We need a side-access rack for upright lab freezers, for people who keep 0.5 ml tubes at -80 °C. One rack takes ten boxes of 63.5 x 127 x 50.8 mm, two on each of five levels. Each level must also take one standard cryobox of 133 x 133 x 52 mm, so keep every opening at least 54 mm high, because lids frost up. You pull the whole rack out by one end, put it on a bench and slide boxes out through the open side. Count on 5 N per level, and no more than 1 mm of sag.

The freezers are laid out for rack bodies 141 mm long, 140 mm deep and 280 mm high, each within 1 mm. Over everything, as it sits in the freezer, the length can't pass 153 mm. Empty, it should stay under 1.25 kg. People wear thick gloves, so leave room for four fingers, 100 mm across and 20 mm thick, and no raw edges around the openings. Racks freeze down: a 100 N pull, centred and straight out, mustn't release or bend anything. When carrying it, the other hand goes under the base. It sees -90 °C at the coldest, then detergent, 70% ethanol and a 121 °C autoclave.

We'll sell about 1,000 a year. It's going to our light sheet-metal and wire shop. Their brake won't fold tighter than an inside radius of one sheet thickness, and it can't fold a box this deep from one blank. There won't be any press dies made just for this job.

# The design

## What governs the rack

Five levels at 5 N plus about 11 N of empty rack make 36 N. With a friction coefficient of 0.5 that takes 18 N to slide, so the 100 N pull on a frozen-down rack governs the handle end. The shelves are governed by sag, and the height by the openings.

Detergent, steam and frost rule out plated steel, which would rust at cut edges and welds. I choose 304 stainless throughout. It stays tough at -90 °C and spot welds well.

## Open front and rear while the shelves go in

The brake can't fold the box from one blank, so it has to be split. One way is to fold both ends and the rear as one C. The rear is then closed when the shelves go in, and an electrode must reach 127 mm from the front to the rearmost shelf weld.

I make the two end walls separate and wrap top, rear and bottom round them as a C-shaped shell. The shelves are welded with front and rear both open, so none of their welds is more than 70 mm from an edge. The shell's own welds, made last, still need a long reach from the front, the full depth for those in the rear.

The end walls are 0.61 mm sheet, because one of them takes the pull. Shell and shelves are 0.46 mm. Using 0.61 mm everywhere would add about 0.2 kg and bring the rack to 1.4 kg, over the limit.

## Five openings against 281 mm

Bare deburred edges would fit the height easily: five openings of 54 mm and six sheets of 0.46 mm come to 273 mm. But they put thin edges in front of gloves, so every edge round an opening is hemmed.

With an inside radius of one thickness, a hem can't be flat. It becomes a teardrop with a nose four thicknesses high, 1.84 mm, and a 15° ramp that closes the cut edge onto the sheet. Six noses and five openings of exactly 54 mm already make 281.04 mm, with nothing left for scatter. I give each opening 54.29 mm, which covers 0.15 mm of slot play and leaves a little for laser and brake. The body becomes 282.5 mm high. I put the boxes first, so the height stays open until the buyer answers.

The shelf hems and the top hem turn inward under their sheets. The wall hems turn outward, which keeps the bays smooth. The floor can't hem downward, since the rack must stand flat, so it rises to its nose and folds under. That nose stands about 0.8 mm above the front edges of the wall flaps lying on the floor, so a box passes over them.

## Shelves that tie the ends together

Each shelf is a flat deck with a 13 mm flange turned down at each end. Taken as a plain strip 130 mm wide on a 136 mm span, 0.46 mm sheet sags 5WL³/384EI = 0.8 mm under 5 N spread evenly. On the same sum 0.38 mm sheet would sag 1.4 mm.

Two front tabs stand in slots that the wall hems cover from outside, and a rear tongue stands in slots in the walls' rear flaps. These set the shelf heights for welding without a jig for each level. The flanges leave 135.9 mm between them, enough for the 133 mm box.

## A handle in 11 mm of room

The body is 141.7 mm long over its hems, which leaves about 11 mm for a handle. A fixed one needs 20 mm for the glove plus its own thickness, and takes the rack to about 165 mm. A finger hole in the end wall fails too, because a cryobox leaves under 4 mm inside.

So the handle folds. It is a wire bail that hangs flat against the wall and swings out 90° into line with the pull. Raised, it gives 115 mm between the legs and 23 mm from the grip to the clips, the tightest place.

The wire is 4.76 mm. With 50 N at each clip's outer edge, 51.5 mm from the middle, the grip sees 50 x 51.5 = 2,575 N·mm. Divided by a section modulus of 10.6 mm³, that is 243 MPa. Annealed 304 would yield, so the wire is cold drawn to at least 400 MPa. A 4 mm wire would reach 410 MPa.

The wire ends turn inward through two clips and carry upset heads 6.5 mm across, too large for the 5.36 mm tunnels. A head meets its clip after 0.8 mm of side play, before the bend on the other side can enter its clip. The pivots run dry with 0.3 mm of radial play, meant to let frost break free.

## Getting the pull into thin sheet

Each clip is a 0.91 mm saddle with one spot weld in each foot, so a centred pull puts 25 N on each of four welds. The pivot line lies between the second and third shelves. Those two have five welds to the handle wall; all other shelf flanges have three.

On the bare wall I estimate about 300 MPa at the rims of the nearest shelf welds, above the sheet's yield of about 215 MPa. So a 0.91 mm plate, 124 x 77 mm, lies under both clips, and the ten welds of those two shelves go through it. Plate and wall share the bending by the cube of their thickness. The plate, the higher stressed of the two, then sees 300 x 0.61² x 0.91/(0.61³ + 0.91³) = 104 MPa.

## What the shop does

At 1,000 racks, laser blanks and standard brake tools suit the shell, walls and shelves. The process asks for notched corners, flaps long enough to lie on the die, and hems that end clear of the flaps. Both end walls share their bends. The clips are laser blanks formed over a mandrel, and the plate under them is a flat blank. The handle is headed at both ends, then bent on the wire former with one radius for all four bends.

The welds of walls, shelves and shell sit 7.5 mm from the outside of a bend, so a stock tapered 13 mm electrode cap fits inside the corner with about 0.4 mm to spare. No parts are bought.

## Order of assembly

1. Lay the plate and then the handle on the handle wall, set the clips over the handle's ends and weld their feet through the plate to the wall. The heads can't pass the clips afterwards.
2. Stand the shelves in the far wall's slots, close the handle wall onto them, clamp square and weld the flanges.
3. Slide the shell on over the far wall and weld top, bottom and rear. The wall's hem stops 2.5 mm short of each end, so the shell's noses pass it with 1.1 mm to spare. The lap on the flaps takes up the shelves' tolerance.
4. Remove heat tint, wash, passivate and dry. Then gauge all five openings and swing the handle.

## Check against the brief

- **Boxes:** met. Ten small boxes or five cryoboxes fit.
- **Openings of 54 mm:** met as drawn, too close to call once made and loaded. They are 54.29 mm by design and unloaded, or 54.14 mm with the slot play against them. The deck's 0.8 mm of sag doesn't count here, because its hem hangs 1.38 mm lower. The front fifth of a shelf, hem included, has a second moment of area of about 2.4 mm⁴ and sags 5 x 1 x 136³/(384 x 193,000 x 2.4) = 0.07 mm under its 1 N. That leaves 54.07 mm, before brake scatter, so each one is gauged, on the first racks with 5 N on the shelf above. If one falls short, the shelf spacing must grow, and that adds height.
- **Body length and depth:** depth met, 140 mm. Length met only as drawn, 141.7 mm against at most 142 mm, which leaves 0.3 mm for the scatter of both wall hems. The body must become shorter by that scatter; the boxes leave 2.9 mm for it.
- **Body height:** missed. It is 282.5 mm, 1.5 mm over the upper limit. Question to the buyer: how much height can the freezers spare?
- **Length in the freezer:** met, 148 mm.
- **Empty mass:** about 1.17 kg as drawn. That leaves 0.08 kg for the carrying bar described below, so the finished rack must be weighed.
- **Shelf sag:** met by calculation, 0.8 mm under a spread load.
- **Glove room:** met, 115 x 23 mm. Folded, the wire lies only 1.2 mm off the plate, too close for a gloved finger. The grip must stand further off or get a tab, within the 5 mm left in length, and picking it up in thick gloves is to be tested.
- **100 N pull:** the wire holds by calculation, at 243 MPa against 400 MPa. The wall with its plate isn't shown to hold: its 104 MPa, against a yield of 215 MPa, rests on my estimate for the bare wall. The clips and the shelves' 0.46 mm flanges, pulled 7.5 mm below their bends, aren't in that sum. All three must be worked out, and a 100 N pull on a rack held fast must show that none of them bends. An off-centre tug loads one clip harder.
- **Edges:** met along the openings, not at their corners. The open hem ends at the corners and the flange ends 7.5 mm inside have no hem to cover them. The blanks' edges are brushed round before folding, which takes off the sharpness there but leaves them thin. This stays open: the hem ends must be closed and the flange ends covered.
- **Cold and cleaning:** the material suits them; a frosted pivot is to be tested. So is whether the hems and laps rinse and dry out; if not, they need drain gaps. Bleach pits 304 and must be kept away.
- **Volume:** met without press dies, though the clip needs its own forming mandrel.

Still open: only weight and friction hold the boxes, so the rack must not be tipped toward its open side. Safe carrying is missed until a removable bar closes that side; how it fits the last 1 mm of depth has to be worked out, then tested by tipping a loaded rack. Trade-offs: weld dents about 3 mm across stay visible. In the lowest bay a small box set front to back rests with one long side on a 0.61 mm flap and sits slightly tilted.

The model that follows doesn't have the carrying bar yet. The bar, the buyer's answer on height and the changes, sums and tests named above all come before release.

design.py (build123d, millimetres) builds the pieces and their assembly, and ends with product, the parts list, where each made piece names the folder of its shop programs. Its other words: bodies: what moves as one, the first standing still; joins: how the copies of a body hold; joints: a tree, each at 0 in the pose drawn; holds_by: the pair that keeps a setting, or hand, or load; stops: copies that meet at the end of a range; order: each copy with the way it comes from, and how far; show: about six seconds of the product at work; carries: the load of its use; yearly: how many are made in a year; spec: the ratings, loads, sizes and flows of such a product.

FILE: design.py
"""Side-access rack for upright freezers: five bays, spot-welded stainless sheet, one folding handle."""
from math import asin, cos, degrees, radians, sin, tan

from build123d import *


# Body. Each bay is a cryobox bay: one box of 133 x 133 x 52, or two of 63.5 x 127 x 50.8.
LENGTH = 138  # over the end walls, without their hems
DEPTH = 140
HEIGHT = 282.5  # six round-nosed hems take more than flat ones, and each mouth stays 0.3 over 54
SHELVES = 4
SHEET = 0.46  # shell and shelves, 26 gauge
WALL_SHEET = 0.61  # end walls, 24 gauge, for the handle's pull
BEND_R = 1
CORNER_R = 1
FLAP = 13  # top and bottom flaps of an end wall
REAR_FLAP = 13
FLANGE = 13  # shelf flanges
WALL_NOTCH = 2.5  # from the ends of a wall to its hem and its rear flap
SHELF_NOTCH = 2  # relief in front of a flange
SHELF_GAP = 0.3  # from the hem of a shelf to each wall

# Teardrop hems, the cut edge closed onto the sheet. The brake folds 304 to a radius of one thickness
RAMP = 15
HEM_GAP = 0.05  # springback at the cut edge

OUTER_R = BEND_R + SHEET
WALL_R = BEND_R + WALL_SHEET
HEM_H = 4 * SHEET
SLOPE = radians(RAMP)
FRONT, REAR = -DEPTH / 2, DEPTH / 2
FLAP_FRONT, FLAP_BACK = FRONT + 7.5, REAR - 2.5  # flaps and flanges end clear of the hems and bends
SHELL_L = LENGTH - 2 * WALL_R
SHELF_L = LENGTH - 2 * WALL_SHEET
WALL_H = HEIGHT - 2 * SHEET
PITCH = (HEIGHT - HEM_H) / (SHELVES + 1)
OPENING = PITCH - HEM_H  # clear height between two hems
SHELF_Z = [HEIGHT - PITCH * n for n in range(SHELVES, 0, -1)]

# Slots set each shelf for welding: two tabs sit behind the walls' hems, a tongue in both rear flaps
SLOT_W = SHEET + 0.15
TAB_W = 2.5
TAB_Y = FRONT + 4
TAB_SLOT = TAB_W + 0.5
TONGUE_SLOT = 7
TONGUE_L = LENGTH - 2 * (REAR_FLAP - TONGUE_SLOT) - 1

# Spot welds, drawn as the electrodes' dents; before welding the outer faces bear etched targets
SPOT_D = 3
SPOT_DEPTH = 0.1
SPOT_IN = 7.5  # from the outside of a bend, room for an electrode cap of 13
SPOT_Y = (-57, 0, 57)  # the same room beside the hems
PULL_SPOT_Y = (-38, 38)  # second welds that share the pull, on the shelves above and below the handle
SPOT_X = LENGTH / 2 - SPOT_IN
TOP_SPOTS = [(x, y) for x in (-SPOT_X, SPOT_X) for y in SPOT_Y]
REAR_SPOTS = [(x, z - PITCH / 2) for x in (-SPOT_X, SPOT_X) for z in SHELF_Z + [HEIGHT]]
FAR_SPOTS = [(y, z - SPOT_IN) for z in SHELF_Z for y in SPOT_Y]
PLATE_SPOTS = [(y, z - SPOT_IN) for z in SHELF_Z[1:3] for y in SPOT_Y + PULL_SPOT_Y]  # through plate and wall
HANDLE_SPOTS = [spot for spot in FAR_SPOTS if spot not in PLATE_SPOTS]

# Handle and clips. The wire's sizes are those of its centre line.
WIRE = 4.76  # 3/16 inch
WIRE_STOCK = "cold-drawn wire, ASTM A580, yield 400 MPa or more"
WIRE_BEND_R = 7.2  # drawn wire takes an inside radius of one diameter
HANDLE_W = 120
HANDLE_DROP = 29
HEAD_D, HEAD_H = 6.5, 1.5  # upset ends, square shoulders against the inner edges of the clips
SIDE_PLAY = 0.8  # from a head to its clip
PIVOT_PLAY = 0.3  # radial, so that a frosted pivot breaks free
PIVOT_Z = 144
PLATE_SHEET = 0.91  # 20 gauge, stiffens the handle wall under both clips
PLATE_W, PLATE_H = 124, 77  # clear of the wall's hem, and under the grip at both ends of its swing
PLATE_Z = 139.5  # middle of the plate
PLATE_X = LENGTH / 2 + PLATE_SHEET  # its outer face, which bears the clips
CLIP_SHEET = 0.91  # 20 gauge
CLIP_L = 29  # each foot has room for the electrode
CLIP_W = 10
CLIP_SPOT = 10.5  # from the pivot to the weld in each foot
CLIP_BEND_R = CLIP_SHEET
CLIP_CORNER_R = 4.5
CLIP_Y = 46.5  # a head stops the handle before a bend can enter the other clip
CLIP_MARK = 10  # line etched on the plate for the outer edge of each saddle
SADDLE_R = WIRE / 2 + PIVOT_PLAY
PIVOT_H = HEAD_D / 2 + PIVOT_PLAY
PIVOT_X = PLATE_X + PIVOT_H
TIP_Y = CLIP_Y - CLIP_W / 2 - SIDE_PLAY - HEAD_H

HANGING = (Align.CENTER, Align.MAX)


def on_wall(places, up):
    """Places (y, z) of the rack, on an end wall whose top lies toward up (1 or -1) along its own x."""
    return [(up * (z - HEIGHT / 2), y) for y, z in places]


def wall_slots(up):
    """Middles of the slots for the shelves' tabs; the slots of the rear flap lie level with them."""
    return on_wall([(TAB_Y, z - SHEET / 2) for z in SHELF_Z], up)


def teardrop(t, way):
    """A hem turned inward (1) or outward (-1): the y where it begins, and its folds (angle, leg after it)."""
    ramp = (t + t * cos(SLOPE) - HEM_GAP) / sin(SLOPE)
    return FRONT + 2 * t, [(way * 180, t), (way * RAMP, ramp)]


DECK_HEM = teardrop(SHEET, 1)
WALL_HEM = teardrop(WALL_SHEET, -1)
# The floor rises to its hem and folds under: boxes pass over the flaps' edges and meet no cut edge
FLOOR_HEM = (FRONT + 3 * SHEET + 3 * SHEET / sin(SLOPE),
             [(RAMP, 3 * SHEET / tan(SLOPE)), (-RAMP, SHEET), (-180, SHEET + (2 * SHEET - HEM_GAP) / tan(SLOPE))])


def channel(length, leg, t):
    """A web under z = 0 with both ends bent down."""
    with BuildPart() as part:
        with BuildSketch(Plane.XZ.offset(-FLAP_BACK)) as section:
            Rectangle(length, leg, align=HANGING)
            with Locations((0, -t)):
                Rectangle(length - 2 * t, leg, align=HANGING, mode=Mode.SUBTRACT)
            fillet(section.vertices().group_by(Axis.Y)[-2], BEND_R)
            fillet(section.vertices().group_by(Axis.Y)[-1], BEND_R + t)
        extrude(amount=FLAP_BACK - FLAP_FRONT)
        fillet(part.edges().filter_by(Axis.X).group_by(Axis.Z)[0], CORNER_R)
    return part.part


def hem(length, t, start, folds):
    """The folded front edge of a web under z = 0; a positive angle turns down."""
    with BuildPart() as part:
        with BuildLine(Plane.YZ):
            straight = Line((FLAP_FRONT, -t / 2), (start, -t / 2))
            for angle, leg in folds:
                bend = JernArc(straight @ 1, straight % 1, 1.5 * t, angle)
                straight = Line(bend @ 1, bend @ 1 + (bend % 1) * leg)
        with BuildSketch(Plane.XZ.offset(-FLAP_FRONT)):
            Rectangle(length, t, align=HANGING)
        sweep()
    return part.part


def make_shell():
    """Top, rear wall and bottom, both front edges hemmed."""
    with BuildPart() as shell:
        with BuildSketch(Plane.YZ) as section:
            with Locations((FLAP_FRONT, HEIGHT / 2)):
                Rectangle(REAR - FLAP_FRONT, HEIGHT, align=(Align.MIN, Align.CENTER))
                Rectangle(REAR - SHEET - FLAP_FRONT, WALL_H, align=(Align.MIN, Align.CENTER), mode=Mode.SUBTRACT)
            fillet(section.vertices().group_by(Axis.X)[-2], BEND_R)
            fillet(section.vertices().group_by(Axis.X)[-1], OUTER_R)
        extrude(amount=SHELL_L / 2, both=True)
        add(hem(SHELL_L, SHEET, *FLOOR_HEM), rotation=(0, 180, 0))
        with Locations((0, 0, HEIGHT)):
            add(hem(SHELL_L, SHEET, *DECK_HEM))
        with Locations([(x, y, z) for x, y in TOP_SPOTS for z in (0, HEIGHT)]):
            Cylinder(SPOT_D / 2, 2 * SPOT_DEPTH, mode=Mode.SUBTRACT)
        with Locations([(x, REAR, z) for x, z in REAR_SPOTS]):
            Cylinder(SPOT_D / 2, 2 * SPOT_DEPTH, rotation=(90, 0, 0), mode=Mode.SUBTRACT)
    return shell.part


# The end walls are pieces of their own, since the brake can't fold so deep a box
def end_wall(spots, up):
    """Outer face on z = 0, three flaps bent inward, the front edge hemmed outward to keep the bays smooth."""
    edge = WALL_H - 2 * WALL_NOTCH
    with BuildPart() as wall:
        with BuildSketch(Plane.YZ) as rear_flap:
            with Locations((REAR - SHEET, 0)):
                Rectangle(REAR_FLAP, REAR_FLAP, align=Align.MAX)
            with Locations((REAR - SHEET - WALL_SHEET, -WALL_SHEET)):
                Rectangle(REAR_FLAP, REAR_FLAP, align=Align.MAX, mode=Mode.SUBTRACT)
            fillet(rear_flap.vertices().group_by(Axis.Y)[-2].sort_by(Axis.X)[-1], BEND_R)
            fillet(rear_flap.vertices().group_by(Axis.Y)[-1].sort_by(Axis.X)[-1], WALL_R)
        extrude(amount=edge / 2, both=True)
        add(channel(WALL_H, FLAP, WALL_SHEET))
        add(hem(edge, WALL_SHEET, *WALL_HEM))
        with Locations(wall_slots(up)):
            Box(SLOT_W, TAB_SLOT, WALL_SHEET, align=(Align.CENTER, *HANGING), mode=Mode.SUBTRACT)
        with Locations([(x, REAR - SHEET, -REAR_FLAP) for x, _ in wall_slots(up)]):
            Box(SLOT_W, 2 * WALL_SHEET, 2 * TONGUE_SLOT, mode=Mode.SUBTRACT)
        with Locations(on_wall(spots, up)):
            Cylinder(SPOT_D / 2, 2 * SPOT_DEPTH, mode=Mode.SUBTRACT)
        with Locations([(end * (WALL_H / 2 - WALL_SHEET), y, -SPOT_IN) for end in (-1, 1) for y in SPOT_Y]):
            Cylinder(SPOT_D / 2, 2 * SPOT_DEPTH, rotation=(0, 90, 0), mode=Mode.SUBTRACT)
    return wall.part


def make_handle_wall():
    return end_wall(HANDLE_SPOTS, up=-1)


def make_far_wall():
    return end_wall(FAR_SPOTS, up=1)  # outer face without a second handle


def make_shelf():
    """Deck on z = 0, two weld flanges turned down, the front edge hemmed under, two tabs and a tongue."""
    with BuildPart() as shelf:
        add(channel(SHELF_L, FLANGE, SHEET))
        add(hem(SHELF_L - 2 * SHELF_GAP, SHEET, *DECK_HEM))
        with BuildSketch():
            with Locations((0, TAB_Y)):
                Rectangle(LENGTH, TAB_W)
            with Locations((0, REAR - SHEET)):
                Rectangle(TONGUE_L, REAR - SHEET - FLAP_BACK, align=HANGING)
        extrude(amount=-SHEET)
        with BuildSketch():
            with Locations([(end * SHELF_L / 2, FLAP_FRONT) for end in (-1, 1)]):
                Rectangle(2 * SHELF_NOTCH, FLAP_FRONT - TAB_Y - TAB_W / 2, align=HANGING)
        extrude(amount=-SHEET, mode=Mode.SUBTRACT)
    return shelf.part


def make_plate():
    """Flat plate between the handle wall and the clips, its back on z = 0."""
    with BuildPart() as plate:
        Box(PLATE_H, PLATE_W, PLATE_SHEET, align=(Align.CENTER, Align.CENTER, Align.MIN))
        fillet(plate.edges().filter_by(Axis.Z), CLIP_CORNER_R)
        with Locations([(PLATE_Z - z, y, PLATE_SHEET) for y, z in PLATE_SPOTS]):
            Cylinder(SPOT_D / 2, 2 * SPOT_DEPTH, mode=Mode.SUBTRACT)
    return plate.part


def make_clip():
    """Saddle over a pivot of the handle, its two feet on z = 0."""
    outside_r = SADDLE_R + CLIP_SHEET
    with BuildPart() as clip:
        with BuildSketch(Plane.XZ) as section:
            Rectangle(CLIP_L, 2 * CLIP_SHEET)
            SlotCenterToCenter(2 * PIVOT_H, 2 * outside_r, rotation=90)
            SlotCenterToCenter(2 * PIVOT_H, 2 * SADDLE_R, rotation=90, mode=Mode.SUBTRACT)
            Rectangle(CLIP_L, CLIP_L, align=HANGING, mode=Mode.SUBTRACT)
            roots = section.vertices().filter_by_position(Axis.X, -CLIP_L / 4, CLIP_L / 4).group_by(Axis.Y)
            fillet(roots[1], CLIP_BEND_R)
            fillet(section.vertices().sort_by_distance((0, 0, 0))[:2], CLIP_BEND_R + CLIP_SHEET)
        extrude(amount=CLIP_W / 2, both=True)
        corners = clip.edges().filter_by(Axis.Z).group_by(Axis.X)
        fillet(corners[0] + corners[-1], CLIP_CORNER_R)
        with Locations([(x, 0, CLIP_SHEET) for x in (-CLIP_SPOT, CLIP_SPOT)]):
            Cylinder(SPOT_D / 2, 2 * SPOT_DEPTH, mode=Mode.SUBTRACT)
    return clip.part


def make_handle():
    """Wire bail that hangs from its two inturned, headed ends, which lie on the y axis."""
    leg = HANDLE_W / 2
    with BuildPart() as handle:
        with BuildLine(Plane.YZ):
            FilletPolyline((-TIP_Y, 0), (-leg, 0), (-leg, -HANDLE_DROP), (leg, -HANDLE_DROP), (leg, 0), (TIP_Y, 0),
                           radius=WIRE_BEND_R)
        with BuildSketch(Plane.XZ.offset(TIP_Y)):
            Circle(WIRE / 2)
        sweep()
        with BuildSketch(*handle.faces().filter_by(GeomType.PLANE)):
            Circle(HEAD_D / 2)
        extrude(amount=-HEAD_H)
    return handle.part


if __name__ == "__main__":
    shelf, clip = make_shelf(), make_clip()
    assembly = Compound(children=[
        Location((0, 0, 0)) * make_shell(),  # Shell-1
        Location((LENGTH / 2, 0, HEIGHT / 2), (0, 90, 0)) * make_handle_wall(),  # Handle wall-1
        Location((-LENGTH / 2, 0, HEIGHT / 2), (0, -90, 0)) * make_far_wall(),  # Far wall-1
        *[Location((0, 0, z)) * shelf for z in SHELF_Z],  # Shelf
        Location((LENGTH / 2, 0, PLATE_Z), (0, 90, 0)) * make_plate(),  # Plate-1
        *[Location((PLATE_X, y, PIVOT_Z), (0, 90, 0)) * clip for y in (-CLIP_Y, CLIP_Y)],  # Clip
        Location((PIVOT_X, 0, PIVOT_Z)) * make_handle(),  # Handle-1
    ])

STAINLESS = {"material": "stainless steel 304", "finish": "stainless steel"}
WALL_COPIES = ["Handle wall-1", "Far wall-1"]
SHELF_COPIES = [f"Shelf-{n + 1}" for n in range(SHELVES)]
CLIP_COPIES = ["Clip-1", "Clip-2"]
GRIP = [PIVOT_X, 0, PIVOT_Z - HANDLE_DROP]
BAY = [0, FRONT, SHELF_Z[1] + OPENING / 2]
OVERSWING = round(degrees(asin((PIVOT_H - WIRE / 2) / HANDLE_DROP)), 1)
SWING_RANGE = [-OVERSWING, 180 + OVERSWING]  # the grip meets the plate at both ends
SWING = {"joint": "swing", "grip": "Handle-1", "at": GRIP, "hold": "Shell-1",
         "by": [["Handle-1", copy] for copy in CLIP_COPIES], "source": "worked"}

product = {
    "name": "Upright freezer rack, five shelves",
    "yearly": 1000,
    "pieces": {
        "Shell": {"folder": "shell", **STAINLESS},
        "Handle wall": {"folder": "handle_wall", **STAINLESS},
        "Far wall": {"folder": "far_wall", **STAINLESS},
        "Shelf": {"folder": "shelf", **STAINLESS},
        "Plate": {"folder": "plate", **STAINLESS},
        "Clip": {"folder": "clip", **STAINLESS},
        "Handle": {"folder": "handle", **STAINLESS},
    },
    "bodies": {"rack": ["Shell-1"], "handle": ["Handle-1"]},
    # Resistance spot welds throughout, with stock caps of 13; one in each foot of a clip
    "joins": [[wall, copy, "weld"] for wall in WALL_COPIES for copy in ["Shell-1"] + SHELF_COPIES]
    + [[copy, "Plate-1", "weld"] for copy in ["Handle wall-1"] + CLIP_COPIES],
    "joints": [{"name": "swing", "type": "hinge", "on": "rack", "moves": "handle", "at": [PIVOT_X, 0, PIVOT_Z],
                "axis": [0, -1, 0], "range": SWING_RANGE, "holds_by": "hand"}],
    "stops": [{"joint": "swing", "at": angle, "between": ["Handle-1", "Plate-1"]} for angle in SWING_RANGE],
    "order": [
        {"group": "handle end", "steps": [
            {"put": ["Handle wall-1"]},
            {"put": ["Plate-1"], "from": [1, 0, 0], "travel": 20},
            {"put": ["Handle-1"], "from": [1, 0, 0], "travel": 20},
            {"put": CLIP_COPIES, "from": [1, 0, 0], "travel": 20}]},
        # The shelves stand in the walls' slots and are welded while the bays are open at front and rear
        {"put": ["Far wall-1"]},
        *[{"put": [copy], "from": [1, 0, 0], "travel": 30} for copy in SHELF_COPIES],
        {"put": ["@handle end"], "from": [1, 0, 0], "travel": 30},
        # The shell goes on last, and its lap on the flaps takes up the shelves' tolerance
        {"put": ["Shell-1"], "from": [-1, 0, 0], "travel": LENGTH + 10},
    ],
    "show": [{"move": {"swing": angle}, "seconds": 1.5} for angle in (90, 180, 90, 0)],
    "carries": [{"on": [copy], "newtons": 5} for copy in SHELF_COPIES],  # two full boxes, with reserve
    "spec": {
        "size": [148, DEPTH, HEIGHT],
        "grams": 1165,
        "mates": [["Shelf-2", "cryobox bay"], ["Shell-1", "cryobox bay"]],
        "wetted": [],
        "meets": ["water", "ethanol", "autoclave"],
        "range_c": [-90, 121],
        "loads": [{"on": "Handle-1", "newtons": 100, "way": [1, 0, 0], "at": GRIP}],
        # Sliding forces assume a loaded rack of 2.5 kg, a box of 0.25 kg, and friction of 0.3 to 0.5
        "acts": [
            {"act": "raise handle", "from": 0, "to": 90, **SWING, "curve": [[0, 0], [30, 0.1], [60, 0.17], [90, 0.2]]},
            {"act": "pull rack out", "mate": "freezer shelf", "grip": "Handle-1", "at": GRIP,
             "by": ["frost and friction under the loaded rack"], "curve": [[0, 0], [1, 12], [5, 8], [155, 8]],
             "source": "worked"},
            # The empty rack's weight; in use a second hand bears most of it under the base
            {"act": "lift", "mate": "bench", "grip": "Handle-1", "at": GRIP, "by": ["weight"],
             "curve": [[0, 0], [2, 11.4], [100, 11.4]], "source": "worked"},
            {"act": "slide box out", "mate": "cryobox", "at": BAY, "hold": "Shell-1", "by": ["friction on the shelf"],
             "curve": [[0, 0], [1, 1], [5, 0.8], [133, 0.8]], "source": "worked"},
            {"act": "slide box in", "mate": "cryobox", "at": BAY, "hold": "Shell-1", "by": ["friction on the shelf"],
             "curve": [[0, 0], [5, 0.8], [138, 0.8], [139, 3]], "source": "worked"},
            {"act": "push rack home", "mate": "freezer shelf", "grip": "Handle-1", "at": GRIP,
             "by": ["frost and friction under the loaded rack"], "curve": [[0, 0], [1, 10], [5, 8], [155, 8]],
             "source": "worked"},
            {"act": "lower handle", "from": 90, "to": 0, **SWING, "curve": [[90, -0.19], [60, -0.16], [30, -0.09], [0, 0]]},
        ],
    },
}
